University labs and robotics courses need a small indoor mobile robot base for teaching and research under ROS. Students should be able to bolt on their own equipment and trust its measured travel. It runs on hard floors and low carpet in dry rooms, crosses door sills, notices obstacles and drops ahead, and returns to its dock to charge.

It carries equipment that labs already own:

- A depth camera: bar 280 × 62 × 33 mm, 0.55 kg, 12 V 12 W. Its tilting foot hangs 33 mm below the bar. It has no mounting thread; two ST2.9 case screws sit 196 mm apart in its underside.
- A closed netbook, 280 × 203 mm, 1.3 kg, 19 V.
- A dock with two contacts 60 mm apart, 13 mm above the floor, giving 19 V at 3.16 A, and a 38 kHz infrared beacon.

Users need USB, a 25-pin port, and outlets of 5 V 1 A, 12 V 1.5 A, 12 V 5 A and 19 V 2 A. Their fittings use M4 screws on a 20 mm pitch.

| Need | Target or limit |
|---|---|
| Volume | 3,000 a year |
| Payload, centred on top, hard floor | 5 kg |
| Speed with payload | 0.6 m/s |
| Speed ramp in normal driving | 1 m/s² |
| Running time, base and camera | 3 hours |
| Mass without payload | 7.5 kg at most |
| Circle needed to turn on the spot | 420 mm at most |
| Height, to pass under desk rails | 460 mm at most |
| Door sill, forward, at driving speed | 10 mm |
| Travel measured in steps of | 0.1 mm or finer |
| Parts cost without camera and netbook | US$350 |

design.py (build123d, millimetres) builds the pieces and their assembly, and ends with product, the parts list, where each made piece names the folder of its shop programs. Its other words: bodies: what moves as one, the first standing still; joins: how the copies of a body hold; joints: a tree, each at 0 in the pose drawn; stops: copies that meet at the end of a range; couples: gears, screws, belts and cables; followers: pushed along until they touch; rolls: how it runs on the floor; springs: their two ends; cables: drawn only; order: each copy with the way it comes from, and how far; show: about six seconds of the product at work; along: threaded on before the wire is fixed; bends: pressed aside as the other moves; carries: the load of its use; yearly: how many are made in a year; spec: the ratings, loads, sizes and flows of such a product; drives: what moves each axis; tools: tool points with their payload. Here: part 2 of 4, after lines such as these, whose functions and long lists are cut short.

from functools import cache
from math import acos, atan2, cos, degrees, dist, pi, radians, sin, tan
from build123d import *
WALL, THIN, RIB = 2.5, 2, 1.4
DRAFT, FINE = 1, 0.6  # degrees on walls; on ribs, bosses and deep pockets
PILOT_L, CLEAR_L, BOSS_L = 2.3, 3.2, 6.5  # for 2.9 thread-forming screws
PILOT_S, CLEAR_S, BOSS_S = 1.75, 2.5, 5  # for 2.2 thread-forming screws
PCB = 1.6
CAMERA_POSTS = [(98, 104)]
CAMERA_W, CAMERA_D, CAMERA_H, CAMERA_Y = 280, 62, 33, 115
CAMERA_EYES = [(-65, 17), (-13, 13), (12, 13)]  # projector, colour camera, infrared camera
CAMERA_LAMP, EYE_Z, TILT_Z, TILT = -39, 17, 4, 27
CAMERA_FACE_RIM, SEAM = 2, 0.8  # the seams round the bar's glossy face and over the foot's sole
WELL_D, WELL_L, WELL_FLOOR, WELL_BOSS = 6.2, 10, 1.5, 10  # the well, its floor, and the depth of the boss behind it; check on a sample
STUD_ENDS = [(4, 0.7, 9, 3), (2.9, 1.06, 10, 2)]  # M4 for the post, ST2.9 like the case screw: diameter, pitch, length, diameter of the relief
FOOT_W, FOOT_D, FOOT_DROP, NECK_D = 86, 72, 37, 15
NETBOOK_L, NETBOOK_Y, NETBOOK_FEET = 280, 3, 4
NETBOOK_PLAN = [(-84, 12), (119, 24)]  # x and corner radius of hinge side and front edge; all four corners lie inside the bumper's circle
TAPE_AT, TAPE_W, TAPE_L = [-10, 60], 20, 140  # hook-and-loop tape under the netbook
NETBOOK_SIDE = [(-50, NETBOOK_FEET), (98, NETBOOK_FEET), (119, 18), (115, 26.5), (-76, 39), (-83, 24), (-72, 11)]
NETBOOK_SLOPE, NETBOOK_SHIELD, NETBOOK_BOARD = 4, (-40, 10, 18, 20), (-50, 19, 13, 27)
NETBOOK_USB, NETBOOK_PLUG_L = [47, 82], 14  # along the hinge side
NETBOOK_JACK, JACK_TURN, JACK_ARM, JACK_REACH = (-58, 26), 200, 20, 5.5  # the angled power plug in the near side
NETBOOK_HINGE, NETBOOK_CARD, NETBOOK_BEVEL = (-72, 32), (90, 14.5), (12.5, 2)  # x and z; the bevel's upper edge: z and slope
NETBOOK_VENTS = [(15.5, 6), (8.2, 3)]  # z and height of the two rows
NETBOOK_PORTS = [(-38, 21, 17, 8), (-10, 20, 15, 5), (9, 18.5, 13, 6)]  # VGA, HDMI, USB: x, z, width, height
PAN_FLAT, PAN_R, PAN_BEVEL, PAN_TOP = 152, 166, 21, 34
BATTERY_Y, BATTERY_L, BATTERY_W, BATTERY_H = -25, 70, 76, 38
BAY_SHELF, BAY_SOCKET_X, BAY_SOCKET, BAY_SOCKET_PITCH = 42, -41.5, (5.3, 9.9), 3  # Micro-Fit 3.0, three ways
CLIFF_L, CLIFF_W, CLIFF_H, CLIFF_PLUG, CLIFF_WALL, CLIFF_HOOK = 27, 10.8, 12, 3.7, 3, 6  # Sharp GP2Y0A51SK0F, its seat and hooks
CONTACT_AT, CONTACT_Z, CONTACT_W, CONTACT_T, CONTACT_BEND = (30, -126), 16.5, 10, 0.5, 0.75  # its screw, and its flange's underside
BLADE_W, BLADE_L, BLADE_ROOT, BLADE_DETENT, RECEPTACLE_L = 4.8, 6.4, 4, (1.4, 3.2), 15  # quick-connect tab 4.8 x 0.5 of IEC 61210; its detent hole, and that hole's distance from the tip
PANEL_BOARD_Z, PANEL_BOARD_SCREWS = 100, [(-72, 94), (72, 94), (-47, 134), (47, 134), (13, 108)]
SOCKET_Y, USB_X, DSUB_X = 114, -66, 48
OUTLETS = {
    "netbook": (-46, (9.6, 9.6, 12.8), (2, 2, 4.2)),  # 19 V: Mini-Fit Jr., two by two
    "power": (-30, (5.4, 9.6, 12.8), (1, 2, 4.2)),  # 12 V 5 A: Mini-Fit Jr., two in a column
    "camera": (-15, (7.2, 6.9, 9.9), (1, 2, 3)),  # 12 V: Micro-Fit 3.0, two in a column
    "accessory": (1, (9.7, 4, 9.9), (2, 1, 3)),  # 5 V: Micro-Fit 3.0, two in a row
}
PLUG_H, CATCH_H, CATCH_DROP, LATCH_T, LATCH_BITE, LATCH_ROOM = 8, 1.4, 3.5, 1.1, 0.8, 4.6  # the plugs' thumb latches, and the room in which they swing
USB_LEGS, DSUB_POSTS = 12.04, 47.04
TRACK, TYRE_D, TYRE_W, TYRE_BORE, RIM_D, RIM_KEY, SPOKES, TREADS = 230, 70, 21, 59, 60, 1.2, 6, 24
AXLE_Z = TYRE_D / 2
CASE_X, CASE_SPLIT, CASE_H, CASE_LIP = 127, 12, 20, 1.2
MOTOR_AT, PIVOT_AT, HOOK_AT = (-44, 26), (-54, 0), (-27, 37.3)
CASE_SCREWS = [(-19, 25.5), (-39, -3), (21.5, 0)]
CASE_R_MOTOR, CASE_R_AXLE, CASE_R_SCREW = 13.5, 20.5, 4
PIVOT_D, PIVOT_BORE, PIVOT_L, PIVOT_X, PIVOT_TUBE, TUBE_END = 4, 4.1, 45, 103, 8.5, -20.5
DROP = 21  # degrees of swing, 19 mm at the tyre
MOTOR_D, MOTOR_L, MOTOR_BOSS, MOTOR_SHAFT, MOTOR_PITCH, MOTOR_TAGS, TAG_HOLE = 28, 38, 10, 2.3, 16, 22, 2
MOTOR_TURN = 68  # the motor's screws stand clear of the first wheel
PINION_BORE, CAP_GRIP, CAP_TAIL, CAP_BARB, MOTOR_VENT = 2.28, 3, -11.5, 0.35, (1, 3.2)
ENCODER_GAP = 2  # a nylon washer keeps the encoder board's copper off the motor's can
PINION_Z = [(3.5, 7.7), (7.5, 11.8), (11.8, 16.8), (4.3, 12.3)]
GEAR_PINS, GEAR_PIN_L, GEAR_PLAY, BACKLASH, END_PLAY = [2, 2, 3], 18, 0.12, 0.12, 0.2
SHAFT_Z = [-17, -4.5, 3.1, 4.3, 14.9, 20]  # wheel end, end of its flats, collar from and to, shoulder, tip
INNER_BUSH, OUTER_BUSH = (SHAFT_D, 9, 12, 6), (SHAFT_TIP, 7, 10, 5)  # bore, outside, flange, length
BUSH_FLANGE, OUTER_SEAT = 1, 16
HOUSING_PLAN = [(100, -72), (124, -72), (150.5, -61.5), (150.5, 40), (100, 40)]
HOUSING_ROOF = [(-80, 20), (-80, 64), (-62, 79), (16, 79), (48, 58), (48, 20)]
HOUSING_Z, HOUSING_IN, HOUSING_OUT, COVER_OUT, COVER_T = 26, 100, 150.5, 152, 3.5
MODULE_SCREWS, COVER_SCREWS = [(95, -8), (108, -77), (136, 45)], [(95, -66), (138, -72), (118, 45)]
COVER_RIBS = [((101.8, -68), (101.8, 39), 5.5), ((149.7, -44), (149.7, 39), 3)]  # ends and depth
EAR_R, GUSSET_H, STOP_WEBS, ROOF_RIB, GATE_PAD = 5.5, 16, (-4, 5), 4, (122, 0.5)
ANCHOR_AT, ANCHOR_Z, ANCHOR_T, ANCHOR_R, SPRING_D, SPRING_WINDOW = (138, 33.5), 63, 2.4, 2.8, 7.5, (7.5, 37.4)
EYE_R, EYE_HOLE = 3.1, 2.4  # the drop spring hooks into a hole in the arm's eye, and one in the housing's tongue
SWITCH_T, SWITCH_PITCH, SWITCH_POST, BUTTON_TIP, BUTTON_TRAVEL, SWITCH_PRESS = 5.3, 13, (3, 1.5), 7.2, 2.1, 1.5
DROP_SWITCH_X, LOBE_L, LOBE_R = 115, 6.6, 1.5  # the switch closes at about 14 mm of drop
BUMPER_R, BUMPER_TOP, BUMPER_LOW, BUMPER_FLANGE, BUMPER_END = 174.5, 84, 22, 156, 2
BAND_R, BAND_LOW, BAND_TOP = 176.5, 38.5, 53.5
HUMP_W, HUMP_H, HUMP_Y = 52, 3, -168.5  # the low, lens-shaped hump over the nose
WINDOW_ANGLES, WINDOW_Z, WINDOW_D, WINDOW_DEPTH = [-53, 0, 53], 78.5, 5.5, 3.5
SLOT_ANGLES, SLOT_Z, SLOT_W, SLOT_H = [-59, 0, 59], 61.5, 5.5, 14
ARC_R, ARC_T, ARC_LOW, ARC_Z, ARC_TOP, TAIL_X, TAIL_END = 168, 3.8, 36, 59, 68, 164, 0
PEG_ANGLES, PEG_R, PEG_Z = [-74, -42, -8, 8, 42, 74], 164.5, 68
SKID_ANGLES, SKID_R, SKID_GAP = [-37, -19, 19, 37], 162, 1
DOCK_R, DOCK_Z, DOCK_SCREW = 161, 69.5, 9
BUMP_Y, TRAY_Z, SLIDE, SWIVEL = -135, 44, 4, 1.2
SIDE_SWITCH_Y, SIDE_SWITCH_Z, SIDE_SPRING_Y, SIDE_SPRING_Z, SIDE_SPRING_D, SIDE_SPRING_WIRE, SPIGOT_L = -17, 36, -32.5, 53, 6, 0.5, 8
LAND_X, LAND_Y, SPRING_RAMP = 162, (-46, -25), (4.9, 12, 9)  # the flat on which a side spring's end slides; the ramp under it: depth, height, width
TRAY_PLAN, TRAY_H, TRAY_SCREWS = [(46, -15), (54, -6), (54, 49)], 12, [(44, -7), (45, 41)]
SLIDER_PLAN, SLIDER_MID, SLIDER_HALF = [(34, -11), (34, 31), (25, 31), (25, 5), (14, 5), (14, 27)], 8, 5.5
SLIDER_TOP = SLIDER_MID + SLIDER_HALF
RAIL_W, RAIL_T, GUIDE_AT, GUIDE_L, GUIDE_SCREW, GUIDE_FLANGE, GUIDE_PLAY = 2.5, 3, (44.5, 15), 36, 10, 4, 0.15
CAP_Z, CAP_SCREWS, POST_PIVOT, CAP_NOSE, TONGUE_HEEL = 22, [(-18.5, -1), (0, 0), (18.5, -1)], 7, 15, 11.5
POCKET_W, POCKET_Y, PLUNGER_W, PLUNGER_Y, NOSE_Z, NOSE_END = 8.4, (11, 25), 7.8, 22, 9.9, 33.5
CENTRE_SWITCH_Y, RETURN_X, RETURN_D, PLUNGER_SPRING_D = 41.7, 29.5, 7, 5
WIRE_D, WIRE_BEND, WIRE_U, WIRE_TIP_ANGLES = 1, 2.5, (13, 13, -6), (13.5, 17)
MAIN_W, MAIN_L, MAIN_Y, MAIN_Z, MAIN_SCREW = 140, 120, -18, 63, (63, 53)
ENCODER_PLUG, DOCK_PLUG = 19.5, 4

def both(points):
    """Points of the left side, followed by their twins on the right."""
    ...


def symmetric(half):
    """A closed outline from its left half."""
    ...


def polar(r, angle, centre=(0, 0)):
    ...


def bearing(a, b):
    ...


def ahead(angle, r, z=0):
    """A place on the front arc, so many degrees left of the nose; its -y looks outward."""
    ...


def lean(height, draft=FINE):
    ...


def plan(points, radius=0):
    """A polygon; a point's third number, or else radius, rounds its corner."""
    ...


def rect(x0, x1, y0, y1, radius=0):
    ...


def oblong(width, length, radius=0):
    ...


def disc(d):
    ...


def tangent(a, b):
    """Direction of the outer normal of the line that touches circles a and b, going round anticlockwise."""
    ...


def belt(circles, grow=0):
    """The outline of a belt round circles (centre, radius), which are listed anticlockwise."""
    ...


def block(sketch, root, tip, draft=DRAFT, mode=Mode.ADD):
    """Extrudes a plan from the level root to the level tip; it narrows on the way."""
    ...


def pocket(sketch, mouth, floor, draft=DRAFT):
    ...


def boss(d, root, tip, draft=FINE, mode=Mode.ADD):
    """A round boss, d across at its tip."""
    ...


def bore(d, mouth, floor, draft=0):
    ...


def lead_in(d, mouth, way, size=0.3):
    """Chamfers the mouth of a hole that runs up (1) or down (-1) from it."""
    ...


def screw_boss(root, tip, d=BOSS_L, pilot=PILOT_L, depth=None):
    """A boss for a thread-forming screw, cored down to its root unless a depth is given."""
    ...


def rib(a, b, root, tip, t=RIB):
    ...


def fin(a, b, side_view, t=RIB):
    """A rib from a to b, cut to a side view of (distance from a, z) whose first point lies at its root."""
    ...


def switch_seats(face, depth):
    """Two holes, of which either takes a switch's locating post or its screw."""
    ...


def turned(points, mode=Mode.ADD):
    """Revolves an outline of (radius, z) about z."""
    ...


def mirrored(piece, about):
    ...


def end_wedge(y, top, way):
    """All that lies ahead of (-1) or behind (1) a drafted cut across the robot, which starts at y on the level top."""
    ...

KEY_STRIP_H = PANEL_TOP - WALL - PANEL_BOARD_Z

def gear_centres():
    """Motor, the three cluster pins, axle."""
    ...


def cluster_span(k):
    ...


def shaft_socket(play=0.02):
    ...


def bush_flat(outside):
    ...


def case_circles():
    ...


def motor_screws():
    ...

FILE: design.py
@cache
def make_left_inner_case():
    """Carries the motor, the inner bush, the pivot tube and the spring's eye."""
    outline, pins = case_circles(), gear_centres()[1:4]
    with BuildPart() as part:
        block(belt(outline), CASE_SPLIT, 0)
        # the pivot: a tube on a gusset and two ribs, with the lobe that works the drop switch
        at_switch = DROP_SWITCH_X - CASE_X
        block(belt([(PIVOT_AT, 3), (polar(LOBE_L, -90, PIVOT_AT), LOBE_R + lean(CASE_SPLIT - at_switch))]), CASE_SPLIT, at_switch - 3, FINE)
        block(belt([(PIVOT_AT, PIVOT_TUBE / 2), (CASE_SCREWS[1], CASE_R_SCREW - 0.2), ((-49, 19), 4)]), CASE_SPLIT, CASE_SPLIT - WALL, 0)
        for end in (CASE_SCREWS[1], (-49, 19)):
            rib(PIVOT_AT, end, CASE_SPLIT, 0.5, 2.4)
        with Locations(PIVOT_AT):
            boss(PIVOT_TUBE - 0.8, CASE_SPLIT, TUBE_END)
            bore(PIVOT_BORE, CASE_SPLIT, TUBE_END)
        with Locations(HOOK_AT):
            block(belt([((0, 0), EYE_R), ((-7, -3), EYE_R)]), CASE_SPLIT, CASE_SPLIT - THIN, 0)
            bore(EYE_HOLE, CASE_SPLIT, CASE_SPLIT - THIN)
        pocket(belt(outline, -THIN), CASE_SPLIT, THIN)
        # a lip overlaps the outer half
        block(belt(outline), CASE_SPLIT, CASE_SPLIT + CASE_LIP - 0.1, 0)
        pocket(belt(outline, -0.95), CASE_SPLIT, CASE_SPLIT + CASE_LIP, 0)
        with Locations(*CASE_SCREWS):
            screw_boss(THIN, CASE_SPLIT, BOSS_S, PILOT_S)
        for k, at in enumerate(pins):
            with Locations(at):
                boss(GEAR_PINS[k] + 2.6, THIN, cluster_span(k)[0] - END_PLAY)
                bore(GEAR_PINS[k], CASE_SPLIT, 1)
        boss(INNER_BUSH[1] + 4, 0, THIN + BUSH_FLANGE - INNER_BUSH[3], DRAFT)
        bore(INNER_BUSH[1] - 0.08, THIN, -5)
        flat = bush_flat(INNER_BUSH[1]) + 0.1
        block(rect(-3.5, 3.5, -flat - 1.5, -flat), THIN, THIN + BUSH_FLANGE, 0)
        with Locations(MOTOR_AT):
            bore(MOTOR_BOSS + 0.1, THIN, 0)
        with Locations(*motor_screws()):
            bore(2.8, THIN, 0)
    return part.part


def screw_cup():
    """The counterbore and hole for a screw that closes the case."""
    with BuildPart() as part:
        boss(4.6, CASE_H, CASE_SPLIT + WALL, DRAFT)
        boss(CLEAR_S, CASE_SPLIT + WALL, CASE_SPLIT, 0)
    return part.part


@cache
def make_left_outer_case():
    outline, pins, under = case_circles(), gear_centres()[1:4], CASE_H - THIN
    with BuildPart() as part:
        block(belt(outline), CASE_SPLIT + CASE_LIP, CASE_H)
        block(belt(outline, -1.05), CASE_SPLIT + CASE_LIP, CASE_SPLIT, 0)
        pocket(belt(outline, -THIN - 0.1), CASE_SPLIT, under)
        for at in CASE_SCREWS:  # cups sink the screws' heads
            with BuildPart(mode=Mode.PRIVATE) as cup:
                with Locations(at):
                    boss(7.6, under, CASE_SPLIT, DRAFT)
                block(belt(outline, -1.5), CASE_SPLIT, under, 0, Mode.INTERSECT)
            add(cup.part)
        with Locations(*CASE_SCREWS):
            add(screw_cup(), mode=Mode.SUBTRACT)
        for k, at in enumerate(pins):
            with Locations(at):
                boss(GEAR_PINS[k] + 2.6, under, cluster_span(k)[1] + END_PLAY)
                bore(GEAR_PINS[k] + 0.05, CASE_SPLIT, GEAR_PIN_L + 1.1)
        boss(OUTER_BUSH[1] + 4, under, OUTER_SEAT, DRAFT)
        bore(OUTER_BUSH[1] - 0.08, OUTER_SEAT, CASE_H)
        flat = bush_flat(OUTER_BUSH[1]) + 0.1
        block(rect(-3, 3, flat, flat + 1.8), under, OUTER_SEAT - BUSH_FLANGE + 0.2, 0)
    return part.part


def make_right_inner_case():
    return mirrored(make_left_inner_case(), Plane.YZ)


def make_right_outer_case():
    return mirrored(make_left_outer_case(), Plane.YZ)


HUB_END = SHAFT_Z[0] + CASE_X - TRACK / 2  # where the shaft ends in the hub


def rim_keys(r, mode=Mode.ADD):
    """Lugs on the rim, over its ribs, which keep the tyre from creeping round or walking off."""
    with PolarLocations(r, SPOKES):
        block(rect(-1, RIM_KEY, -3.5, 3.5), -1.25, 1.25, 0, mode)


@cache
def make_wheel_hub():
    """A crowned, keyed rim on a ribbed web, with a socket for the shaft's flats; +z faces the gear case."""
    half, r = TYRE_W / 2, RIM_D / 2
    with BuildPart() as part:
        turned([(0, HUB_END - THIN), (5.4, HUB_END - THIN), (5.5, -1.25), (r - 2.3, -1.25), (r - 2.1, -half), (r - 0.6, -half), (r - 0.12, 0.5 - half), (r, 0),
                (r - 0.12, half - 0.5), (r - 0.6, half), (r - 2.1, half), (r - 2.3, 1.25), (5.5, 1.25), (5.4, 7), (0, 7)])
        rim_keys(r)
        with PolarLocations(0, SPOKES):
            rib((4.5, 0), (r - 1.5, 0), -1, -6)
            rib((4.5, 0), (r - 1.5, 0), 1, 6)
        pocket(shaft_socket(), 7, HUB_END, 0)
        pocket(shaft_socket(0.07), 7, HUB_END + 7.5, FINE)
        pocket(shaft_socket(0.3), 7, 6.5, 20)  # lead-in
        bore(CLEAR_L, HUB_END, HUB_END - THIN)
    return part.part


@cache
def make_tyre():
    """Two staggered rows of tread blocks; its bore is stretched onto the rim."""
    half, r = TYRE_W / 2, TYRE_D / 2
    with BuildPart() as part:
        turned([(TYRE_BORE / 2, -half), (r - 1, -half), (r, 1 - half), (r, half - 1), (r - 1, half), (TYRE_BORE / 2, half)])
        rim_keys(TYRE_BORE / 2, Mode.SUBTRACT)
        for way in (1, -1):
            with PolarLocations(r, TREADS, way * 90 / TREADS):
                pocket(oblong(3.2, 3.2), way * half, way * 1, 0)
    return part.part


def cap_windows():
    """They pass the steel that forms the barbs' faces."""
    with BuildPart() as part:
        with PolarLocations(MOTOR_D / 2, 2, 90):
            block(rect(-2.2, 0.2, -2.2, 2.2), CAP_TAIL, MOTOR_VENT[0] + 0.15, FINE)
    return part.part


@cache
def make_encoder_cap():
    """Covers magnet and board; z = 0 is the can's end, two barbs catch in the can's vents, and the notch passes the board's tongue."""
    r, face = MOTOR_D / 2, MOTOR_VENT[0] + 0.15
    with BuildPart() as part:
        boss(MOTOR_D + 3, CAP_GRIP, CAP_TAIL, DRAFT)
        bore(MOTOR_D + 0.1, CAP_GRIP, 0)
        bore(MOTOR_D - 0.4, 0, CAP_TAIL + 1.5, DRAFT)
        pocket(rect(0, 20, -11, 11), CAP_GRIP, CAP_TAIL + 1.5)
        add(cap_windows(), mode=Mode.SUBTRACT)
        for way in (1, -1):
            barb = [(r - CAP_BARB, face), (r + 0.5, face), (r + 0.5, CAP_GRIP), (r + 0.1, CAP_GRIP), (r - CAP_BARB, face + 0.5)]
            extrude(Plane.YZ * plan([(way * y, z) for y, z in barb]), amount=1.8, both=True)
    return part.part


# ================================================================ wheel housing
def housing_body(wall=0):
    with BuildPart() as part:
        with BuildSketch() as foot:
            add(plan(HOUSING_PLAN, 4))
            if wall:
                offset(amount=-wall)
        part.pending_faces.clear()
        block(foot.sketch, HOUSING_Z, 82, FINE)
        with BuildSketch(mode=Mode.PRIVATE) as roof:
            add(plan([(*p, 15 if 1 < k < 4 else 0) for k, p in enumerate(HOUSING_ROOF)]))
            if wall:
                offset(amount=-wall)
        extrude(Plane.YZ * roof.sketch, amount=200, mode=Mode.INTERSECT)
    return part.part


HOUSING_ROOF_Z = HOUSING_ROOF[2][1] - THIN
DROP_SWITCH_Y = PIVOT_AT[0] - LOBE_L * sin(radians(DROP)) - LOBE_R + SWITCH_PRESS - BUTTON_TIP
SIDE_WALL = HOUSING_OUT - lean(SIDE_SPRING_Z - HOUSING_Z)  # the outer wall at the height of the bumper's spring
STOP_X = [CASE_X + CASE_SPLIT - 6.5, CASE_X + CASE_SPLIT + 5]


def ear_root(x, y):
    """A point inside the wall that is nearest to a screw of the housing or its cover."""
    return (x + 7, y) if x < HOUSING_IN else (x, y - 7 if y > 0 else y + 7)


def ear(x, y, r=4.5):
    return belt([((x, y), r), (ear_root(x, y), r)])


def case_top(y):
    """Height of the gear case's sloping back, where the housing's stops bear on it."""
    normal = radians(tangent(*case_circles()[2:4]))
    return AXLE_Z + (CASE_R_AXLE - 0.05 - y * cos(normal)) / sin(normal)


def spring_window():
    return rect(ANCHOR_AT[0] - SPRING_D / 2 - 1, ANCHOR_AT[0] + SPRING_D / 2 + 1, *SPRING_WINDOW)


SPIGOT = Plane((SIDE_WALL, SIDE_SPRING_Y, SIDE_SPRING_Z), z_dir=(1, 0, 0)).location


def spring_spigot():
    """A hollow peg: its root grips the side spring's end coil, and the rest guides two thirds of the spring's length."""
    r = SIDE_SPRING_D / 2 - SIDE_SPRING_WIRE
    with BuildPart() as part:
        turned([(0, -1), (r + 0.09, -1), (r + 0.09, 1.2), (r - 0.2, 2), (r - 0.3, SPIGOT_L - 0.5), (r - 0.7, SPIGOT_L), (1.1, SPIGOT_L), (1, 0.3), (0, 0.3)])
    return part.part


@cache
def make_left_housing():
    """Covers wheel and arm; it holds the upper stops, the tongue for the wheel's spring and the spigot of a bumper spring."""
    roof, wheel_edge = HOUSING_ROOF[2][1], CASE_X - 0.5
    over_tyre, over_spring, stop_low = TYRE_D + 1.5, HOUSING_ROOF_Z - 2.7, case_top(STOP_WEBS[1]) - 1
    with BuildPart() as fittings:
        # the stops carry the robot's weight: two webs tie them to both side walls, arching over tyre and spring
        for x in STOP_X:
            rib((x, STOP_WEBS[0]), (x, STOP_WEBS[1]), 80, stop_low, 2.2)
        arch = [(0, 80), (0, over_tyre), (wheel_edge, over_tyre), (STOP_X[0], stop_low), (STOP_X[0] + 0.3, over_spring),
                (STOP_X[1] - 0.3, over_spring), (STOP_X[1], stop_low), (HOUSING_OUT, stop_low), (HOUSING_OUT, 80)]
        for y in STOP_WEBS:
            fin((0, y), (HOUSING_OUT, y), arch, THIN)
        extrude(Plane.YZ * plan([(-9, case_top(-9)), (9, case_top(9)), (9, 40), (-9, 40)]), amount=200, mode=Mode.SUBTRACT)
        add(housing_body(1), mode=Mode.INTERSECT)
    with BuildPart() as part:
        add(housing_body())
        for y in (*STOP_WEBS, GATE_PAD[1]):
            start, end = HOUSING_IN + 1, HOUSING_OUT - 1
            fin((start, y), (end, y), [(0, roof - 1), (10, roof + ROOF_RIB), (end - start - 3, roof + ROOF_RIB), (end - start, roof - 1)], 1.8)
        with Locations(GATE_PAD):
            boss(3, roof - 1, roof + ROOF_RIB)
        for screw in COVER_SCREWS:
            block(ear(*screw), HOUSING_Z, HOUSING_Z + WALL, 0)
        for screw in MODULE_SCREWS:  # the pan hangs on these ears, each between two gussets
            block(ear(*screw, EAR_R), HOUSING_Z, HOUSING_Z + WALL, 0)
            for way in (90, -90):
                root, tip = (polar(EAR_R - 1, bearing(screw, ear_root(*screw)) + way, p) for p in (ear_root(*screw), screw))
                fin(root, tip, [(0, HOUSING_Z + 1), (0, HOUSING_Z + GUSSET_H), (7.9, HOUSING_Z + 1)], 1.6)
        with Locations(*COVER_SCREWS):
            boss(6, HOUSING_Z, HOUSING_Z + 9)
            bore(PILOT_L, HOUSING_Z, HOUSING_Z + 8.1)
        with Locations(*MODULE_SCREWS):
            bore(CLEAR_L, HOUSING_Z, HOUSING_Z + WALL)
        add(SPIGOT * spring_spigot())
        add(housing_body(THIN), mode=Mode.SUBTRACT)
        # the wheel's spring is drawn aft in a window of the roof, and hooked into a tongue at the window's end
        pocket(spring_window(), 80, ANCHOR_Z - ANCHOR_T / 2, FINE)
        with Locations(ANCHOR_AT):
            block(plan(symmetric([(ANCHOR_R, SPRING_WINDOW[1] + 0.9 - ANCHOR_AT[1]), (ANCHOR_R, 0)])) + disc(2 * ANCHOR_R), ANCHOR_Z - ANCHOR_T / 2, ANCHOR_Z + ANCHOR_T / 2, 0)
            bore(EYE_HOLE, ANCHOR_Z - ANCHOR_T / 2, ANCHOR_Z + ANCHOR_T / 2)
        add(fittings.part)
        # the motor swings in a slot of the inner wall, which also passes the drop switch's lead
        slot = plan([(-60, HOUSING_Z), (-18, HOUSING_Z), (-19, HOUSING_ROOF_Z - 1, 10), (-59.4, HOUSING_ROOF_Z - 1, 10)])
        extrude(Plane.YZ.offset(HOUSING_IN - 1) * slot, amount=4, mode=Mode.SUBTRACT)
    return part.part


def lower_stop():
    """The edge of the cover on which the pivot's gusset lands at full drop."""
    normal = tangent((PIVOT_AT, PIVOT_TUBE / 2), (CASE_SCREWS[1], CASE_R_SCREW - 0.2)) - DROP
    y, z = polar(PIVOT_TUBE / 2, normal, (PIVOT_AT[0], AXLE_Z + PIVOT_AT[1]))
    return y + (z - HOUSING_Z) / tan(radians(-90 - normal))


LUGS = [(PIVOT_X - 1, CASE_X + TUBE_END - 0.3), (CASE_X + CASE_SPLIT + 0.3, CASE_X + CASE_SPLIT + 4.3)]


def pivot_bore(reach=PIVOT_L):
    """The pivot pin's hole: through the outer lug, blind in the inner one."""
    with BuildPart() as part:
        with Locations(Plane((PIVOT_X, PIVOT_AT[0], AXLE_Z + PIVOT_AT[1]), z_dir=(1, 0, 0))):
            boss(PIVOT_D + 0.04, 0, reach, 0)
    return part.part


@cache
def make_left_cover():
    """Closes the housing from below, and carries the drop switch and, in two lugs, the arm's pivot."""
    low, centre = HOUSING_Z - COVER_T, AXLE_Z + PIVOT_AT[1]
    with BuildPart() as part:
        with BuildSketch(Plane.XY.offset(low)):
            add(plan([*HOUSING_PLAN[:3], (COVER_OUT, -52), (COVER_OUT, 41), (HOUSING_IN, 41)], 3))
            add([ear(*screw) for screw in COVER_SCREWS])
            add(plan([(103.5, -41), (125.5, -41), (125.5, lower_stop()), (148.3, lower_stop()), (148.3, 37), (103.5, 37)], 1), mode=Mode.SUBTRACT)
            with Locations(*COVER_SCREWS):
                Circle(CLEAR_L / 2, mode=Mode.SUBTRACT)
        extrude(amount=COVER_T)
        for start, end, depth in COVER_RIBS:  # they stiffen the frame beside the wheel's opening
            rib(start, end, low, low - depth, THIN)
        with Locations((DROP_SWITCH_X, DROP_SWITCH_Y)):
            with GridLocations(SWITCH_PITCH, 0, 2, 1):
                boss(6, low, low - 5.4)
            switch_seats(HOUSING_Z, 8)
        for x0, x1 in LUGS:
            with BuildPart(mode=Mode.PRIVATE) as lug:
                block(rect(x0, x1, PIVOT_AT[0] - 4.4, PIVOT_AT[0] + 4.4), HOUSING_Z, centre + 4.2, FINE)
                chamfer(lug.faces().sort_by(Axis.Z)[-1].edges().filter_by(Axis.X), 2.2)
            add(lug.part)
        add(pivot_bore(), mode=Mode.SUBTRACT)
    return part.part


def make_right_housing():
    return mirrored(make_left_housing(), Plane.YZ)


def make_right_cover():
    return mirrored(make_left_cover(), Plane.YZ)


# ================================================================ bumper
def bumper_room():
    return [(0, BUMPER_LOW), (BUMPER_R - 1.6, BUMPER_LOW), (BUMPER_R - 2.3, BUMPER_TOP - 2.2), (BUMPER_FLANGE, BUMPER_TOP - 2.2), (BUMPER_FLANGE, BUMPER_TOP), (0, BUMPER_TOP)]


def facing_out(angle, r, z, look=None):
    """A plane on the front arc that looks outward, or toward the angle look."""
    look = angle if look is None else look
    return Plane((*polar(r, angle - 90), z), x_dir=polar(1, look), z_dir=polar(1, look - 90))


def bumper_slot(k, reach=3):
    """An upright slot below a dock window."""
    look = 90 * (k - 1)  # the mould's slides draw the outer two straight to the sides
    width = SLOT_W * cos(radians(look - SLOT_ANGLES[k]))
    with BuildPart() as part:
        with Locations(facing_out(SLOT_ANGLES[k], BUMPER_R, SLOT_Z, look)):
            block(oblong(width, SLOT_H, width / 2 - 0.1), reach, -5, 0)
    return part.part


def dock_windows():
    return [facing_out(a, BUMPER_R, WINDOW_Z) for a in WINDOW_ANGLES]


def hump(length, r, z):
    """The upper half of a spindle that lies across the nose, with its axis on the level z."""
    with BuildPart() as part:
        with BuildSketch(Plane((0, HUMP_Y, z))):
            with BuildLine():
                ThreePointArc((-length / 2, 0), (0, r), (length / 2, 0))
                Line((length / 2, 0), (-length / 2, 0))
            make_face()
        revolve(axis=Axis((0, HUMP_Y, z), (1, 0, 0)), revolution_arc=180)
    return part.part


BAND_Z = (BAND_LOW + BAND_TOP) / 2


@cache
def bumper_moulding():
    """Wraps the front half: a flange on top, a crowned rubbing band, and six pegs for the arc plate."""
    wall = BUMPER_R + 0.5
    with BuildPart() as part:
        turned([(0, BUMPER_TOP), (BUMPER_R, BUMPER_TOP, 1.5), (wall - 0.1, BAND_TOP), (BAND_R - 0.4, BAND_TOP - 1.5), (BAND_R, BAND_Z),
                (BAND_R - 0.4, BAND_LOW + 1), (wall + 0.3, BAND_LOW), (wall, BUMPER_LOW + 1), (wall - 0.8, BUMPER_LOW), (0, BUMPER_LOW)])
        turned(bumper_room(), Mode.SUBTRACT)
        add(end_wedge(BUMPER_END, BUMPER_TOP, 1), mode=Mode.SUBTRACT)
        add(hump(HUMP_W, HUMP_H + 1, BUMPER_TOP - 1))
        add(hump(HUMP_W - 12, HUMP_H, BUMPER_TOP - 2.6), mode=Mode.SUBTRACT)  # cored from below
        with Locations(*(ahead(a, PEG_R) for a in PEG_ANGLES)):
            screw_boss(BUMPER_TOP - 2.2, PEG_Z, BOSS_S, PILOT_S)
        add([bumper_slot(k) for k in range(len(SLOT_ANGLES))], mode=Mode.SUBTRACT)
    return part.part


def make_bumper_cover():
    with BuildPart() as part:
        add(bumper_moulding())
        with Locations(*dock_windows()):
            turned([(0, 1), (WINDOW_D / 2, 1), (WINDOW_D / 2, -WINDOW_DEPTH), (0, -WINDOW_DEPTH - WINDOW_D / 2 / tan(radians(59)))], Mode.SUBTRACT)
    return part.part


@cache
def make_dock_lens():
    """A domed plug, solvent-bonded into the cover's window from outside; z = 0 is the cover's face."""
    with BuildPart() as part:
        r = WINDOW_D / 2 - 0.03
        turned([(0, -2.1), (r - 0.3, -2.1), (r, -1.8), (r, 0), (1.3, 0.8, 3), (0, 0.8)])
    return part.part


def arc_plan():
    """An arc that runs out into two straight tails."""
    with BuildSketch() as inside:
        Circle(ARC_R)
        add(rect(-TAIL_X, TAIL_X, -200, 0), mode=Mode.INTERSECT)
    with BuildSketch() as sketch:
        Circle(ARC_R + ARC_T)
        add(rect(-TAIL_X - ARC_T, TAIL_X + ARC_T, -200, TAIL_END), mode=Mode.INTERSECT)
        add(inside.sketch, mode=Mode.SUBTRACT)
    return sketch.sketch


SHELF_LOW, SHELF_TOP = ARC_Z - WALL / 2, ARC_Z + WALL / 2
WIRE_Z = TRAY_Z + SLIDER_TOP + WIRE_D / 2
LEDGE_ANGLES = (WIRE_TIP_ANGLES[0] + 1, WIRE_TIP_ANGLES[1] - 0.8)  # the wire's tips lie over the first ledge and under the second


def dock_screws():
    return [ahead(a, DOCK_R) * Pos(way * DOCK_SCREW, 0) for a in WINDOW_ANGLES for way in (-1, 1)]


def pivot_socket():
    """The tongue's bore, drafted like the slider's post."""
    with BuildPart() as part:
        boss(POST_PIVOT + 0.2, TRAY_Z + SLIDER_TOP, TRAY_Z + CAP_Z)
    return part.part


def spring_ramp(start, end):
    """What is cut from the left tail between two y, so that it squeezes the side spring as the bumper is lowered."""
    depth, height, _ = SPRING_RAMP
    section = plan([(LAND_X - depth, ARC_LOW), (LAND_X + depth, ARC_LOW), (LAND_X - depth, ARC_LOW + 2 * height)])
    return extrude(section.moved(Plane.XZ.offset(-start).location), amount=end - start, dir=(0, 1, 0), mode=Mode.PRIVATE)


def spring_land():
    """On the left tail: a flat as wide as the side spring's end slides in any bump."""
    with BuildPart() as part:
        for edge in (ARC_TOP, ARC_LOW):
            block(rect(LAND_X, TAIL_X + 1, *LAND_Y), ARC_Z, edge, FINE)
        add(spring_ramp(*LAND_Y), mode=Mode.SUBTRACT)
    return part.part


def land_recess():
    """Behind that flat, open above, to keep the wall even."""
    with BuildPart() as part:
        block(rect(LAND_X + 3, TAIL_X + ARC_T + 1, LAND_Y[0] + 5, LAND_Y[1] - 3), ARC_TOP, ARC_LOW + SPRING_RAMP[1], FINE)
    return part.part


@cache
def make_arc_plate():
    """Carries the cover and the dock receivers, and swivels on the slider by its tongue; its tails press the side switches."""
    reliefs = [spring_ramp(SIDE_SPRING_Y - SPRING_RAMP[2] / 2, SIDE_SPRING_Y + SPRING_RAMP[2] / 2), land_recess()]
    seat, under_cap = TRAY_Z + SLIDER_TOP + 0.05, TRAY_Z + CAP_Z - 0.1
    with BuildPart() as part:
        block(arc_plan(), ARC_Z, ARC_TOP, FINE)
        block(arc_plan(), ARC_Z, ARC_LOW, FINE)
        add([spring_land(), spring_land().mirror(Plane.YZ)])
        add([*reliefs, *(relief.mirror(Plane.YZ) for relief in reliefs)], mode=Mode.SUBTRACT)
        for side in (1, -1):
            for angle, (z0, z1) in zip(LEDGE_ANGLES, ((-2.4, -0.6), (0.6, 2.4))):
                with Locations(ahead(side * angle, ARC_R)):
                    block(rect(-2, 2, -1, 2.5), WIRE_Z + z0, WIRE_Z + z1, 0)
        with Locations(*(ahead(a, SKID_R) for a in SKID_ANGLES)):  # skids land on the pan's rim when a hand or foot presses the bumper down
            block(rect(-1.2, 1.2, SKID_R - ARC_R - ARC_T + 0.3, 0), ARC_Z, PAN_TOP + SKID_GAP, FINE)
        with Locations((0, BUMP_Y)):
            block(belt([((0, TONGUE_HEEL - 9), 9), ((0, -ARC_R - BUMP_Y + 10), 9)]), seat, SHELF_TOP, 0)
            block(plan(symmetric([(20, -ARC_R - BUMP_Y - 1), (34, -ARC_R - BUMP_Y + 2), (34, -ARC_R - BUMP_Y + 5.5), (8, -10)])), SHELF_LOW, SHELF_TOP, 0)  # gusset
            boss(POST_PIVOT + 4, SHELF_TOP, under_cap)
            # the tongue's heel lies on the slider and this rib under the cap's nose, so that the tails can't sag onto the pan
            rib((0, -POST_PIVOT / 2 - 1), (0, 0.5 - CAP_NOSE), SHELF_TOP, under_cap, 2.4)
            add(pivot_socket(), mode=Mode.SUBTRACT)
        with Locations(*(ahead(a, DOCK_R) for a in WINDOW_ANGLES)):
            block(rect(-12.5, 12.5, DOCK_R - ARC_R - 0.8, 4), SHELF_LOW, SHELF_TOP, 0)
        with Locations(*dock_screws()):
            screw_boss(SHELF_TOP, DOCK_Z, BOSS_S, PILOT_S)
        with Locations(*(ahead(a, PEG_R) for a in PEG_ANGLES)):  # sockets for the cover's pegs
            boss(8.4, ARC_Z, PEG_Z + 1.5)
            bore(4.8, SHELF_LOW, PEG_Z - THIN, DRAFT)
            bore(CLEAR_S, PEG_Z - THIN, PEG_Z)
            bore(BOSS_S + 0.3, PEG_Z + 1.5, PEG_Z)
    return part.part


TRAY_REAR = TRAY_PLAN[2][1] - THIN
GROOVE_TOP = SLIDER_MID + RAIL_T / 2 + GUIDE_PLAY


def guide_screws():
    return both([(GUIDE_AT[0], GUIDE_AT[1] + way * GUIDE_SCREW) for way in (-1, 1)])


def tray_plan(inset=0):
    with BuildSketch() as sketch:
        add(plan(symmetric(TRAY_PLAN), 4))
        if inset:
            offset(amount=-inset)
    return sketch.sketch


@cache
def make_tray():
    """Holds the guides, the centre switch, the return springs' seats and the slider's front stop."""
    front, seat = SLIDER_PLAN[0][1], NOSE_Z - SWITCH_T / 2
    with BuildPart() as part:
        block(tray_plan(), TRAY_H, 0)
        pocket(tray_plan(THIN), TRAY_H, THIN)
        with Locations(*guide_screws()):
            screw_boss(THIN, GROOVE_TOP, BOSS_S, PILOT_S, 8.4)
        with Locations((0, CENTRE_SWITCH_Y)):
            with GridLocations(SWITCH_PITCH, 0, 2, 1):
                boss(6, THIN, seat)
            switch_seats(seat, seat)
        for side in (1, -1):
            rib((side * 24, TRAY_PLAN[0][1] + 1), (side * 24, front + 0.05), THIN, SLIDER_MID, 2)
            for dx, top in ((-4.4, TRAY_H - 1), (0, SLIDER_MID - RETURN_D / 2 - 0.05), (4.4, TRAY_H - 1)):
                rib((side * RETURN_X + dx, TRAY_REAR - 4), (side * RETURN_X + dx, TRAY_REAR + 1), THIN, top)
        with Locations(*both(TRAY_SCREWS)):
            bore(CLEAR_L, THIN, 0)
    return part.part


def plunger_pocket():
    return rect(-POCKET_W / 2, POCKET_W / 2, *POCKET_Y)


def slider_hollow():
    with BuildSketch() as sketch:
        add(plan(symmetric(SLIDER_PLAN)))
        offset(amount=-THIN, kind=Kind.INTERSECTION)
        add(rect(-POCKET_W / 2 - THIN, POCKET_W / 2 + THIN, POCKET_Y[0] - THIN, 40), mode=Mode.SUBTRACT)
    return sketch.sketch

@cache
def make_slider():
    """An E that runs on two rails; it carries the pivot post, the plunger's pocket and the springs' spigots."""
    low, leg_end, edge = SLIDER_MID - SLIDER_HALF, SLIDER_PLAN[1][1], SLIDER_PLAN[0][0]
    with BuildPart() as part:
        block(plan(symmetric(SLIDER_PLAN)), SLIDER_MID, SLIDER_TOP, FINE)
        block(plan(symmetric(SLIDER_PLAN)), SLIDER_MID, low, FINE)
        for side in (1, -1):
            block(rect(side * (edge - 1), side * (edge + RAIL_W), -3, leg_end - 2), SLIDER_MID - RAIL_T / 2, SLIDER_MID + RAIL_T / 2, 0)
            with Locations(Plane((side * RETURN_X, leg_end, SLIDER_MID), z_dir=(0, 1, 0))):
                boss(4, -1, 2.5, 8)
        pocket(slider_hollow(), low, SLIDER_TOP - THIN, FINE)
        pocket(plunger_pocket(), SLIDER_TOP, low + THIN, FINE)
        pocket(rect(-1.9, 1.9, POCKET_Y[1] - 1, POCKET_Y[1] + 3), SLIDER_TOP, SLIDER_MID, FINE)
        with Locations(*CAP_SCREWS):
            boss(BOSS_S, SLIDER_TOP, CAP_Z)
        boss(POST_PIVOT, SLIDER_TOP, CAP_Z)
        with Locations(*CAP_SCREWS):
            bore(PILOT_S - lean(8.5), CAP_Z, CAP_Z - 8.5, FINE)
            lead_in(PILOT_S, CAP_Z, -1)
    return part.part


GROOVE_X = SLIDER_PLAN[0][0] + RAIL_W + GUIDE_PLAY - GUIDE_AT[0]  # the groove's floor, from the guide's screws
GROOVE_W = RAIL_T + 2 * GUIDE_PLAY


def guide_groove(reach=5):
    return rect(GROOVE_X - reach, GROOVE_X, -GUIDE_L / 2, GUIDE_L / 2)


@cache
def make_guide():
    """A grooved bar on a flange; z = 0 is the flange's underside, and the groove opens toward -x."""
    lip = GROOVE_X - RAIL_W + 0.2
    with BuildPart() as part:
        block(rect(lip, GUIDE_FLANGE, -GUIDE_L / 2, GUIDE_L / 2), 0, THIN, 0)
        block(rect(lip, GROOVE_X + THIN, -GUIDE_L / 2, GUIDE_L / 2), 0, -GROOVE_W - THIN, FINE)
        pocket(guide_groove(), 0, -GROOVE_W, 0)
        with GridLocations(0, 2 * GUIDE_SCREW, 1, 2):
            bore(CLEAR_S, 0, THIN)
    return part.part


@cache
def make_pivot_cap():
    """Traps the tongue, the centring wire and the plunger; z = 0 is its underside."""
    wire_top = SLIDER_TOP + WIRE_D + 0.1 - CAP_Z
    with BuildPart() as part:
        with BuildSketch():
            Circle(11)
            add(rect(-15, 15, 0, SLIDER_PLAN[5][1], 2))
            add(rect(-5, 5, -CAP_NOSE, 0, 2))
            with Locations((0, CAP_SCREWS[0][1])):
                SlotCenterToCenter(2 * CAP_SCREWS[2][0], 8)
            with Locations(*CAP_SCREWS):
                Circle(CLEAR_S / 2, mode=Mode.SUBTRACT)
        extrude(amount=THIN)
        rib((0, WIRE_U[1] + WIRE_D / 2), (0, POCKET_Y[1] - 0.4), 0, NOSE_Z + 1.8 - CAP_Z, 2)
        for side in (1, -1):
            rib((side * WIRE_U[0], 0), (side * WIRE_U[0], 9), 0, wire_top, 1.8)
    return part.part


@cache
def make_plunger():
    """Drawn along z: a head that slides in the pocket, a spring spigot below and the nose above."""
    head = POCKET_Y[1] - PLUNGER_Y - 0.05
    with BuildPart() as part:
        block(oblong(PLUNGER_W, 6.9), 0, head, 0)
        boss(3, 0, -2.5, 5)
        with Locations((0, SLIDER_MID - NOSE_Z + 0.1)):
            boss(3, head, NOSE_END - PLUNGER_Y, FINE)
    return part.part


def wire_points():
    """The centring wire's corners, about the pivot: a U with two arms whose tips press on the arc plate."""
    x, rear, front = WIRE_U
    tips = [polar(ARC_R - WIRE_D / 2, a - 90, (0, -BUMP_Y)) for a in reversed(WIRE_TIP_ANGLES)]
    return symmetric([*tips, (x, front), (x, rear)])


@cache
def make_centring_wire():
    with BuildPart() as part:
        with BuildLine() as path:
            FilletPolyline(*wire_points(), radius=WIRE_BEND)
        with BuildSketch(Plane(path.wire() @ 0, z_dir=path.wire() % 0)):
            Circle(WIRE_D / 2)
        sweep(path=path.wire())
    return part.part


def coil(outer, wire, length):
    with BuildPart() as part:
        with BuildSketch():
            Circle(outer / 2)
            Circle(outer / 2 - wire, mode=Mode.SUBTRACT)
        extrude(amount=length)
    return part.part


def drop_spring_ends():
    """(y, z) where the hooks bear: on the near edges of the holes in the arm's eye and the housing's tongue."""
    eye, tongue = (HOOK_AT[0], AXLE_Z + HOOK_AT[1]), (ANCHOR_AT[1], ANCHOR_Z)
    return polar(EYE_HOLE / 2, bearing(eye, tongue), eye), polar(EYE_HOLE / 2, bearing(tongue, eye), tongue)


# outside diameter, wire, fitted length, free length, active coils
# The drop spring's lengths are inside its hooks. It pulls 10.7 N, 1.4 of them initial tension: 0.44 N m about the pivot, against the weight's 1.46.
DROP_SPRING = (SPRING_D, 0.7, dist(*drop_spring_ends()), 30, 24)
RETURN_SPRING = (RETURN_D, 0.55, TRAY_REAR - SLIDER_PLAN[1][1] - 0.15, 21, 8)
PLUNGER_SPRING = (PLUNGER_SPRING_D, 0.45, PLUNGER_Y - POCKET_Y[0] - 0.1, 14.5, 7)
SIDE_SPRING = (SIDE_SPRING_D, SIDE_SPRING_WIRE, LAND_X - SIDE_WALL - 0.03, 15.2, 7)  # 1.8 N at rest, 0.7 N while the other tail is pressed in


def make_drop_spring():
    return coil(*DROP_SPRING[:3])


def make_return_spring():
    return coil(*RETURN_SPRING[:3])


def make_plunger_spring():
    return coil(*PLUNGER_SPRING[:3])


def make_side_spring():
    return coil(*SIDE_SPRING[:3])


def board(outline, *holes):
    """holes: (diameter, places), as often as needed."""
    with BuildPart() as part:
        with BuildSketch():
            add(outline)
            for d, places in holes:
                with Locations(*places):
                    Circle(d / 2, mode=Mode.SUBTRACT)
        extrude(amount=PCB)
    return part.part


MAIN_HOLES = both([MAIN_SCREW, (MAIN_SCREW[0], -MAIN_SCREW[1])])
PANEL_BOARD_HOLES = [(x, y - SOCKET_Y) for x, y in PANEL_BOARD_SCREWS]


def make_main_board():
    return board(oblong(MAIN_W, MAIN_L, 3), (CLEAR_L, MAIN_HOLES))


def make_panel_board():
    legs, posts = [(USB_X + way * USB_LEGS / 2, 0) for way in (-1, 1)], [(DSUB_X + way * DSUB_POSTS / 2, 0) for way in (-1, 1)]
    return board(plan(symmetric([(79, -30), (79, 9), (53, 9), (53, 26)]), 2), (CLEAR_L, PANEL_BOARD_HOLES), (2.3, legs), (3.1, posts))


def encoder_tag_holes():
    """Two pairs, so that one board suits the left motor and the right."""
    return both([polar(MOTOR_TAGS / 2, angle - MOTOR_TURN) for angle in (0, 180)])


def make_encoder_board():
    with BuildSketch() as outline:
        Circle(MOTOR_D / 2 - 0.4)
        add(rect(0, ENCODER_PLUG + 4.5, -10, 10, 1))
    return board(outline.sketch, (MOTOR_BOSS + 0.4, [(0, 0)]), (TAG_HOLE, encoder_tag_holes()))


def make_dock_board():
    return board(rect(-12.5, 12.5, -6, 9, 1), (CLEAR_S, both([(DOCK_SCREW, 0)])))


# ================================================================ bought units
def make_motor():
    """RS-385 can: 10 boss and two M2.5 holes 16 apart on its face at z = 0, two vents and two solder tags at its tail."""
    with BuildSketch() as vents:
        Circle(MOTOR_D / 2 + 1)
        Circle(MOTOR_D / 2 - 0.8, mode=Mode.SUBTRACT)
        Rectangle(2 * MOTOR_D, 15, rotation=MOTOR_TURN, mode=Mode.INTERSECT)
    with BuildPart() as part:
        boss(MOTOR_D, 0, -MOTOR_L, 0)
        fillet(part.edges().filter_by(GeomType.CIRCLE).sort_by(Axis.Z)[-1], 1)
        boss(MOTOR_BOSS, 0, 2, 0)
        boss(MOTOR_BOSS, -MOTOR_L, -MOTOR_L - 2, 0)
        bore(MOTOR_SHAFT + 0.04, 2, -MOTOR_L - 2)
        pocket(vents.sketch, *(z - MOTOR_L for z in MOTOR_VENT), 0)
        with PolarLocations(MOTOR_PITCH / 2, 2, MOTOR_TURN):
            bore(2.5, 0, -4)
        with PolarLocations(MOTOR_TAGS / 2, 2, MOTOR_TURN):
            block(oblong(0.4, 1.8), -MOTOR_L, -MOTOR_L - ENCODER_GAP - PCB - 1, 0)
    return part.part


MAGNET_Z = -MOTOR_L - ENCODER_GAP - PCB - 2


def make_motor_shaft():
    with BuildPart() as part:
        boss(MOTOR_SHAFT, MAGNET_Z - 3, PINION_Z[0][1], 0)
    return part.part


def make_encoder_magnet():
    with BuildPart() as part:
        boss(18, MAGNET_Z, MAGNET_Z - 3, 0)
        bore(PINION_BORE, MAGNET_Z, MAGNET_Z - 3)
    return part.part


def make_switch():
    """A long-stroke microswitch lying flat: a screw hole and a locating post along z, the button toward +y and in the middle"""
    with BuildPart() as part:
        with BuildSketch():
            add(rect(-6.65, 6.65, -1.9, BUTTON_TIP - BUTTON_TRAVEL))
            SlotCenterToCenter(SWITCH_PITCH, 5.5)
            with Locations((-SWITCH_PITCH / 2, 0)):
                Circle(1.65, mode=Mode.SUBTRACT)
        extrude(amount=SWITCH_T)
        with Locations((SWITCH_PITCH / 2, 0)):
            boss(SWITCH_POST[0], 0, -SWITCH_POST[1], 0)
        with GridLocations(4, 0, 3, 1):
            block(rect(-0.8, 0.8, -5, -2), SWITCH_T / 2 - 0.25, SWITCH_T / 2 + 0.25, 0)
        pocket(rect(-0.9, 0.9, 3 - BUTTON_TRAVEL, BUTTON_TIP), SWITCH_T / 2 - 0.9, SWITCH_T / 2 + 0.9, 0)
    return part.part


def make_switch_button():
    with BuildPart() as part:
        block(plan([(-0.85, 3), (0.85, 3), (0.85, BUTTON_TIP, 0.7), (-0.85, BUTTON_TIP, 0.7)]), SWITCH_T / 2 - 0.85, SWITCH_T / 2 + 0.85, 0)
    return part.part


def make_cliff_sensor():
    """A triangulating infrared range finder: two lenses in its face at z = 0, and its three-way socket toward +y."""
    with BuildPart() as part:
        block(oblong(CLIFF_L, CLIFF_W), 0, CLIFF_H, 0)
        block(rect(-3.75, 3.75, 0, CLIFF_W / 2 + CLIFF_PLUG), CLIFF_H - 6, CLIFF_H - 1, 0)
        with Locations((-9, 0)):
            bore(5.5, 0, 0.8)
        pocket(rect(-2.5, 12, -3, 3, 1), 0, 0.8, 0)
    return part.part


def make_battery():
    """Eight 18650 cells, four by two, in a sleeve."""
    with BuildPart() as part:
        Box(BATTERY_L, BATTERY_W, BATTERY_H, align=(Align.CENTER, Align.CENTER, Align.MIN))
        fillet(part.edges().filter_by(Axis.X), 9)
    return part.part


def catch(side, width):
    """The ramp on a socket's face y = side; z = 0 is its mouth, which looks up."""
    ramp = [(side - 0.3, -CATCH_DROP), (side + CATCH_H, -CATCH_DROP), (side + CATCH_H, 0.6 - CATCH_DROP), (side - 0.3, -0.2)]
    add(extrude(Plane.YZ * plan(ramp), amount=width / 2, both=True, mode=Mode.PRIVATE))


def thumb_latch(side, top):
    """The plug's rocker, whose hook lies under that ramp."""
    inner, hook, under = side + CATCH_H + 0.1, side + CATCH_H - LATCH_BITE, -CATCH_DROP - 0.05
    arm = [(side - 0.5, 2), (inner, 2), (inner, under), (hook, under), (hook, under - 0.4), (inner + 0.3, under - 2), (inner + LATCH_T, under - 2),
           (inner + LATCH_T, top), (inner, top), (inner, 3), (side - 0.5, 3)]
    add(extrude(Plane.YZ * plan(arm), amount=1.7, both=True, mode=Mode.PRIVATE))


BAY_SOCKET_FACE, BAY_SOCKET_L, BAY_PLUG_L = -7, 17, 6
BAY_MOUTH = Plane((0, 0, BAY_SOCKET_FACE), x_dir=(0, 1, 0), z_dir=(0, 0, -1)).location


def make_battery_socket():
    """Micro-Fit 3.0 panel housing, mouth down; z = 0 is the shelf's underside, where its two barbs catch."""
    width, length = BAY_SOCKET
    with BuildPart() as part:
        block(oblong(width, length), BAY_SOCKET_FACE, BAY_SOCKET_FACE + BAY_SOCKET_L, 0)
        block(oblong(width, length + 6), THIN, THIN + 1.5, 0)
        extrude(Plane.YZ * plan(symmetric([(length / 2 + 0.7, -0.1), (length / 2, -4)])), amount=1.5, both=True)
        with GridLocations(0, BAY_SOCKET_PITCH, 1, 3):
            pocket(oblong(2.5, 2.5), BAY_SOCKET_FACE, BAY_SOCKET_FACE + 8, 0)
        with Locations(BAY_MOUTH):
            catch(width / 2, 1.4)
    return part.part


def make_battery_plug():
    """On the pack's short lead, in reach once the pack has slid out."""
    with BuildPart() as part:
        block(oblong(*BAY_SOCKET), BAY_SOCKET_FACE, BAY_SOCKET_FACE - BAY_PLUG_L, 0)
        with GridLocations(0, BAY_SOCKET_PITCH, 1, 3):
            block(oblong(2.4, 2.4), BAY_SOCKET_FACE, BAY_SOCKET_FACE + 7.5, 0)
        with Locations(BAY_MOUTH):
            thumb_latch(BAY_SOCKET[0] / 2, BAY_PLUG_L)
    return part.part


def make_contact_receptacle():
    """Crimped onto a lead; its rolled sides grip a blade whose root is at z = 0, and its dimple snaps into the blade's hole."""
    with BuildPart() as part:
        block(oblong(BLADE_W + 1, 2.2, 0.8), 0.2, BLADE_L + 1, 0)
        boss(2.2, BLADE_L + 1, BLADE_L + 3, 0)
        boss(3.2, BLADE_L + 3, RECEPTACLE_L, 0)
        pocket(oblong(BLADE_W, CONTACT_T - 0.04), 0, BLADE_L + 0.3, 0)
        with Locations(Plane((0, 0, BLADE_L - BLADE_DETENT[1]), z_dir=(0, 1, 0))):
            boss(BLADE_DETENT[0] - 0.7, -CONTACT_T / 2, 0.1, 40)
    return part.part


def make_rocker_switch():
    """For a 19 x 12.7 cut-out; two barbs catch behind the wall."""
    with BuildPart() as part:
        block(oblong(21, 15, 0.5), 0, 2, 0)
        block(oblong(19, 12.7), 0, -11, 0)
        extrude(Plane.XZ * plan([(-8.3, 2), (8.3, 2), (8.3, 5), (0, 3)]), amount=5, both=True)
        extrude(Plane.XZ * plan(symmetric([(10, -2.35), (9.5, -6)])), amount=2, both=True)
        with GridLocations(7, 0, 2, 1):
            block(oblong(0.8, 4.8), -11, -17, 0)
    return part.part


def make_jack():
    """Panel socket for a 5.5 x 2.1 plug, with an M8 x 1 thread."""
    with BuildPart() as part:
        boss(10, 0, 2, 0)
        boss(8, 0, -8, 0)
        boss(6.5, -8, -13, 0)
        bore(5.7, 2, -7)
        boss(2, -7, 0.5, 0)
    return part.part


def outlet(kind):
    """An upright header, with its catch aft, where a thumb reaches the latch."""
    _, (width, depth, height), (columns, rows, pitch) = OUTLETS[kind]
    with BuildPart() as part:
        block(oblong(width, depth), 0, height, 0)
        with GridLocations(pitch, pitch, columns, rows):
            pocket(oblong(pitch - 0.5, pitch - 0.5), height, height / 4, 0)
        with Locations((0, 0, height)):
            catch(depth / 2, 3.4 if pitch > 4 else 1.4)
    return part.part


def outlet_plug(kind):
    _, (_, depth, height), (columns, rows, pitch) = OUTLETS[kind]
    with BuildPart() as part:
        block(oblong(columns * pitch + 1.2, depth), height, height + PLUG_H, 0)
        with GridLocations(pitch, pitch, columns, rows):
            block(oblong(pitch - 0.6, pitch - 0.6), height, height / 4 + 0.5, 0)
        with Locations((0, 0, height)):
            thumb_latch(depth / 2, PLUG_H)
    return part.part


def make_usb_socket():
    """USB type B, upright."""
    with BuildPart() as part:
        block(oblong(12, 11), 0, 16, 0)
        pocket(usb_section(), 16, 7, 0)
        block(oblong(5.6, 3.2), 7, 15, 0)
    return part.part


def usb_section():
    return plan(symmetric([(4.2, -3.9), (4.2, 2.4), (2.8, 3.9)]))


def make_usb_plug():
    """An angled type B plug, whose lead leaves sideways, away from the keys and outlets."""
    with BuildPart() as part:
        block(usb_section(), 16, 7.5, 0)
        pocket(oblong(5.57, 3.17), 7.5, 15.5, 0)
        block(rect(-20, 6, -6, 6, 2), 16, 27, 0)
    return part.part


def make_dsub_socket():
    """DB-25 socket, upright, with its two screw posts 47.04 apart."""
    with BuildPart() as part:
        block(oblong(53, 12.5, 1), 0, 6.3, 0)
        block(plan(symmetric([(18.3, -4), (19.7, 4)]), 2.4), 6.3, 12.5, 0)
        with GridLocations(DSUB_POSTS, 0, 2, 1):
            boss(5, 6.3, 12, 0)
            bore(2.4, 12, 7)
        for count, y in ((13, 1.42), (12, -1.42)):
            with Locations((0, y)), GridLocations(2.77, 0, count, 1):
                bore(1.1, 12.5, 8)
    return part.part


def make_touch_spring():
    return coil(6, 0.5, KEY_STRIP_H + 1)


def make_camera_bar():
    """The sensor bar; z = 0 is its underside, with the wells of its two outer case screws and the neck's socket."""
    front, half = -CAMERA_D / 2, CAMERA_W / 2
    with BuildPart() as part:
        extrude(plan(symmetric([(half, front), (half - 20, -front)]), 3), amount=CAMERA_H)
        extrude(Plane.YZ * plan([(front, 0, 2), (-front, 0, 5), (-front, CAMERA_H - 4, 5), (front, CAMERA_H, 2)]), amount=half, both=True, mode=Mode.INTERSECT)
        face = Plane.XZ.offset(-front)
        for x, d in [*CAMERA_EYES, (CAMERA_LAMP, 3)]:
            with Locations(face * Pos(x, EYE_Z)):
                bore(d, 0, -2.5)
        with BuildSketch(face * Pos(0, CAMERA_H / 2), mode=Mode.PRIVATE) as seam:
            RectangleRounded(CAMERA_W - 6 * CAMERA_FACE_RIM, CAMERA_H - 2 * CAMERA_FACE_RIM, 2)
            offset(amount=-SEAM, mode=Mode.SUBTRACT)
        extrude(seam.sketch, amount=-SEAM, mode=Mode.SUBTRACT)
        # microphone grilles along the underside, vents in the ends
        for side in (1, -1):
            with Locations((side * 55, front + 10)), GridLocations(4, 0, 16, 1):
                pocket(oblong(1.6, 10), 0, 1, 0)
            with Locations(Plane((side * (half - 10), 0, CAMERA_H / 2 - 1), x_dir=(-side * 20, CAMERA_D, 0), z_dir=(side * CAMERA_D, 20, 0))), GridLocations(5, 0, 9, 1):
                pocket(oblong(2, 18), 0.5, -1.5, 0)
        with Locations(*both([(x, y - CAMERA_Y) for x, y in CAMERA_POSTS])):
            bore(WELL_D, 0, WELL_L)
            bore(CLEAR_L, WELL_L, WELL_L + WELL_FLOOR)
            bore(STUD_ENDS[1][0], WELL_L, WELL_L + WELL_FLOOR + WELL_BOSS)
        pocket(oblong(NECK_D + 0.2, 24), 0, TILT_Z + NECK_D / 2 + 0.2, 0)
    return part.part


def make_camera_foot():
    """Foot and neck, drawn about the tilt axis."""
    with BuildPart() as part:
        block(oblong(FOOT_W, FOOT_D, 12), 4 - FOOT_DROP, -FOOT_DROP, 20)
        with BuildSketch(Plane.XY.offset(4 - FOOT_DROP)):
            RectangleRounded(FOOT_W, FOOT_D, 12)
        with BuildSketch(Plane.XY.offset(-14)):
            RectangleRounded(22, 20, 8)
        loft()
        boss(NECK_D - 0.4, -14, 0, 0)
        Cylinder(NECK_D / 2, NECK_D, rotation=(0, 90, 0))
        with BuildSketch(Plane.XY.offset(2 - FOOT_DROP)):
            RectangleRounded(FOOT_W, FOOT_D, 12)
            offset(amount=-2 * SEAM, mode=Mode.SUBTRACT)
        extrude(amount=SEAM, mode=Mode.SUBTRACT)
    return part.part


def lens(d):
    with BuildPart() as part:
        boss(d, -2.5, -0.8, 0)
        chamfer(part.edges().sort_by(Axis.Z)[-1], 0.6)
    return part.part


def netbook_side():
    """The netbook's near side, looking toward the robot's front."""
    return Plane.XZ.offset(NETBOOK_L / 2)


def netbook_socket(y):
    """On the hinge side, looking out."""
    x, z = NETBOOK_SIDE[5]
    return Plane((x, y, z), x_dir=(0, 1, 0), z_dir=(-1, 0, 0)).location


def netbook_jack():
    return netbook_side().location * Pos(*NETBOOK_JACK) * Rot(0, 0, JACK_TURN)


def netbook_plan(inset=0):
    side = [(x + way * inset, NETBOOK_L / 2 - inset, r - inset) for (x, r), way in zip(NETBOOK_PLAN, (1, -1))]
    return plan([*side, *((x, -y, r) for x, y, r in reversed(side))])


def make_netbook():
    """Closed, lying crosswise on its four feet, hinge to the robot's right."""
    with BuildPart() as part:
        extrude(Plane.XZ * plan(NETBOOK_SIDE, 4), amount=NETBOOK_L / 2, both=True)
        block(netbook_plan(), 0, 45, 0, Mode.INTERSECT)
        for way in (1, -1):  # the underside's bevels
            bevel = plan([(way * (NETBOOK_L / 2 + dy), z) for dy, z in ((1, 1), (1, -14), (-14, -14))])
            extrude(Pos(0, 0, NETBOOK_BEVEL[0]) * Rot(0, NETBOOK_BEVEL[1], 0) * (Plane.YZ * bevel), amount=130, both=True, mode=Mode.SUBTRACT)
        # the seam under the lid
        with BuildPart(mode=Mode.PRIVATE) as seam:
            with Locations(Pos(0, 0, 28) * Rot(0, NETBOOK_SLOPE, 0)):
                block(rect(-66, 130, -NETBOOK_L, NETBOOK_L), 0, 1, 0)
                pocket(netbook_plan(3), 0, 1, 0)
        add(seam.part, mode=Mode.SUBTRACT)
        for x, z, w, h in NETBOOK_PORTS:
            with Locations(netbook_side() * Pos(x, z)):
                pocket(oblong(w, h), 0, -6, 0)
        with Locations(netbook_side()):
            pocket(rect(*NETBOOK_SHIELD), 0, -6, 0)
            pocket(rect(*NETBOOK_BOARD), -6, -8, 0)
        for z, height in NETBOOK_VENTS:
            with Locations(netbook_side() * Pos(47, z) * Rot(0, 0, -NETBOOK_SLOPE)), GridLocations(4, 0, 12, 1):
                pocket(oblong(2, height), 0, -9, 0)
        with Locations(netbook_side() * Pos(*NETBOOK_CARD) * Rot(0, 0, -NETBOOK_SLOPE)):
            pocket(oblong(24.4, 2.4), 0, -6, 0)
        with Locations(netbook_side() * Pos(*NETBOOK_HINGE)):  # the seam round the hinge's end cap
            turned([(3, 0), (3.8, 0), (3.8, -2), (3, -2)], Mode.SUBTRACT)
        with Locations(*(netbook_socket(y) for y in NETBOOK_USB)):
            pocket(oblong(12, 4.5), 0, -10, 0)
        with Locations(netbook_jack()):
            bore(5.5, 0, -10)
        with Locations(*((x, y) for x in (-38, 88) for y in (-80, 80))):
            boss(12, NETBOOK_FEET + 2, 0, 10)
    return part.part


def make_netbook_tape():
    """Both self-adhesive halves, pressed together."""
    with BuildPart() as part:
        block(oblong(TAPE_W, TAPE_L), 0, NETBOOK_FEET, 0)
    return part.part


def make_netbook_ports():
    """The bright shells of the side sockets, on their common shield."""
    with BuildPart() as part:
        block(rect(*NETBOOK_BOARD), -6, -8, 0)
        block(rect(*NETBOOK_SHIELD), -6, -1, 0)
        for x, z, w, h in NETBOOK_PORTS:
            with Locations((x, z)):
                block(oblong(w, h), -6, -0.2, 0)
                pocket(oblong(w - 3, h - 3), -0.2, -4, 0)
    return part.part


def make_netbook_usb_plug():
    """USB type A: a 12 x 4.5 shell."""
    with BuildPart() as part:
        block(oblong(16, 8, 2), 0, NETBOOK_PLUG_L, 3)
        block(oblong(12.03, 4.53), 0, -9.5, 0)
    return part.part


def make_netbook_power_plug():
    with BuildPart() as part:
        boss(8, 0, JACK_REACH + 4.5, 3)
        boss(5.53, 0, -9.5, 0)
        with Locations(Plane((0, 0, JACK_REACH), z_dir=(1, 0, 0))):
            boss(5, 0, JACK_ARM, 3)
    return part.part


# ================================================================ standard parts
def pan_screw(d, length, head, height, pointed=True):
    with BuildPart() as part:
        tip = [(0.1 * d, -length), (d / 2, 0.8 * d - length)] if pointed else [(0.38 * d, -length), (d / 2, 0.12 * d - length)]
        turned([(0, -length), *tip, (d / 2, 0), (head / 2, 0), (head / 2, 0.55 * height), (0.32 * head, height), (0, height)])
        for turn in (0, 90):
            with Locations(Rot(0, 0, turn)):
                pocket(oblong(0.55 * head, 0.22 * d), height, 0.35 * height, 0)
    return part.part
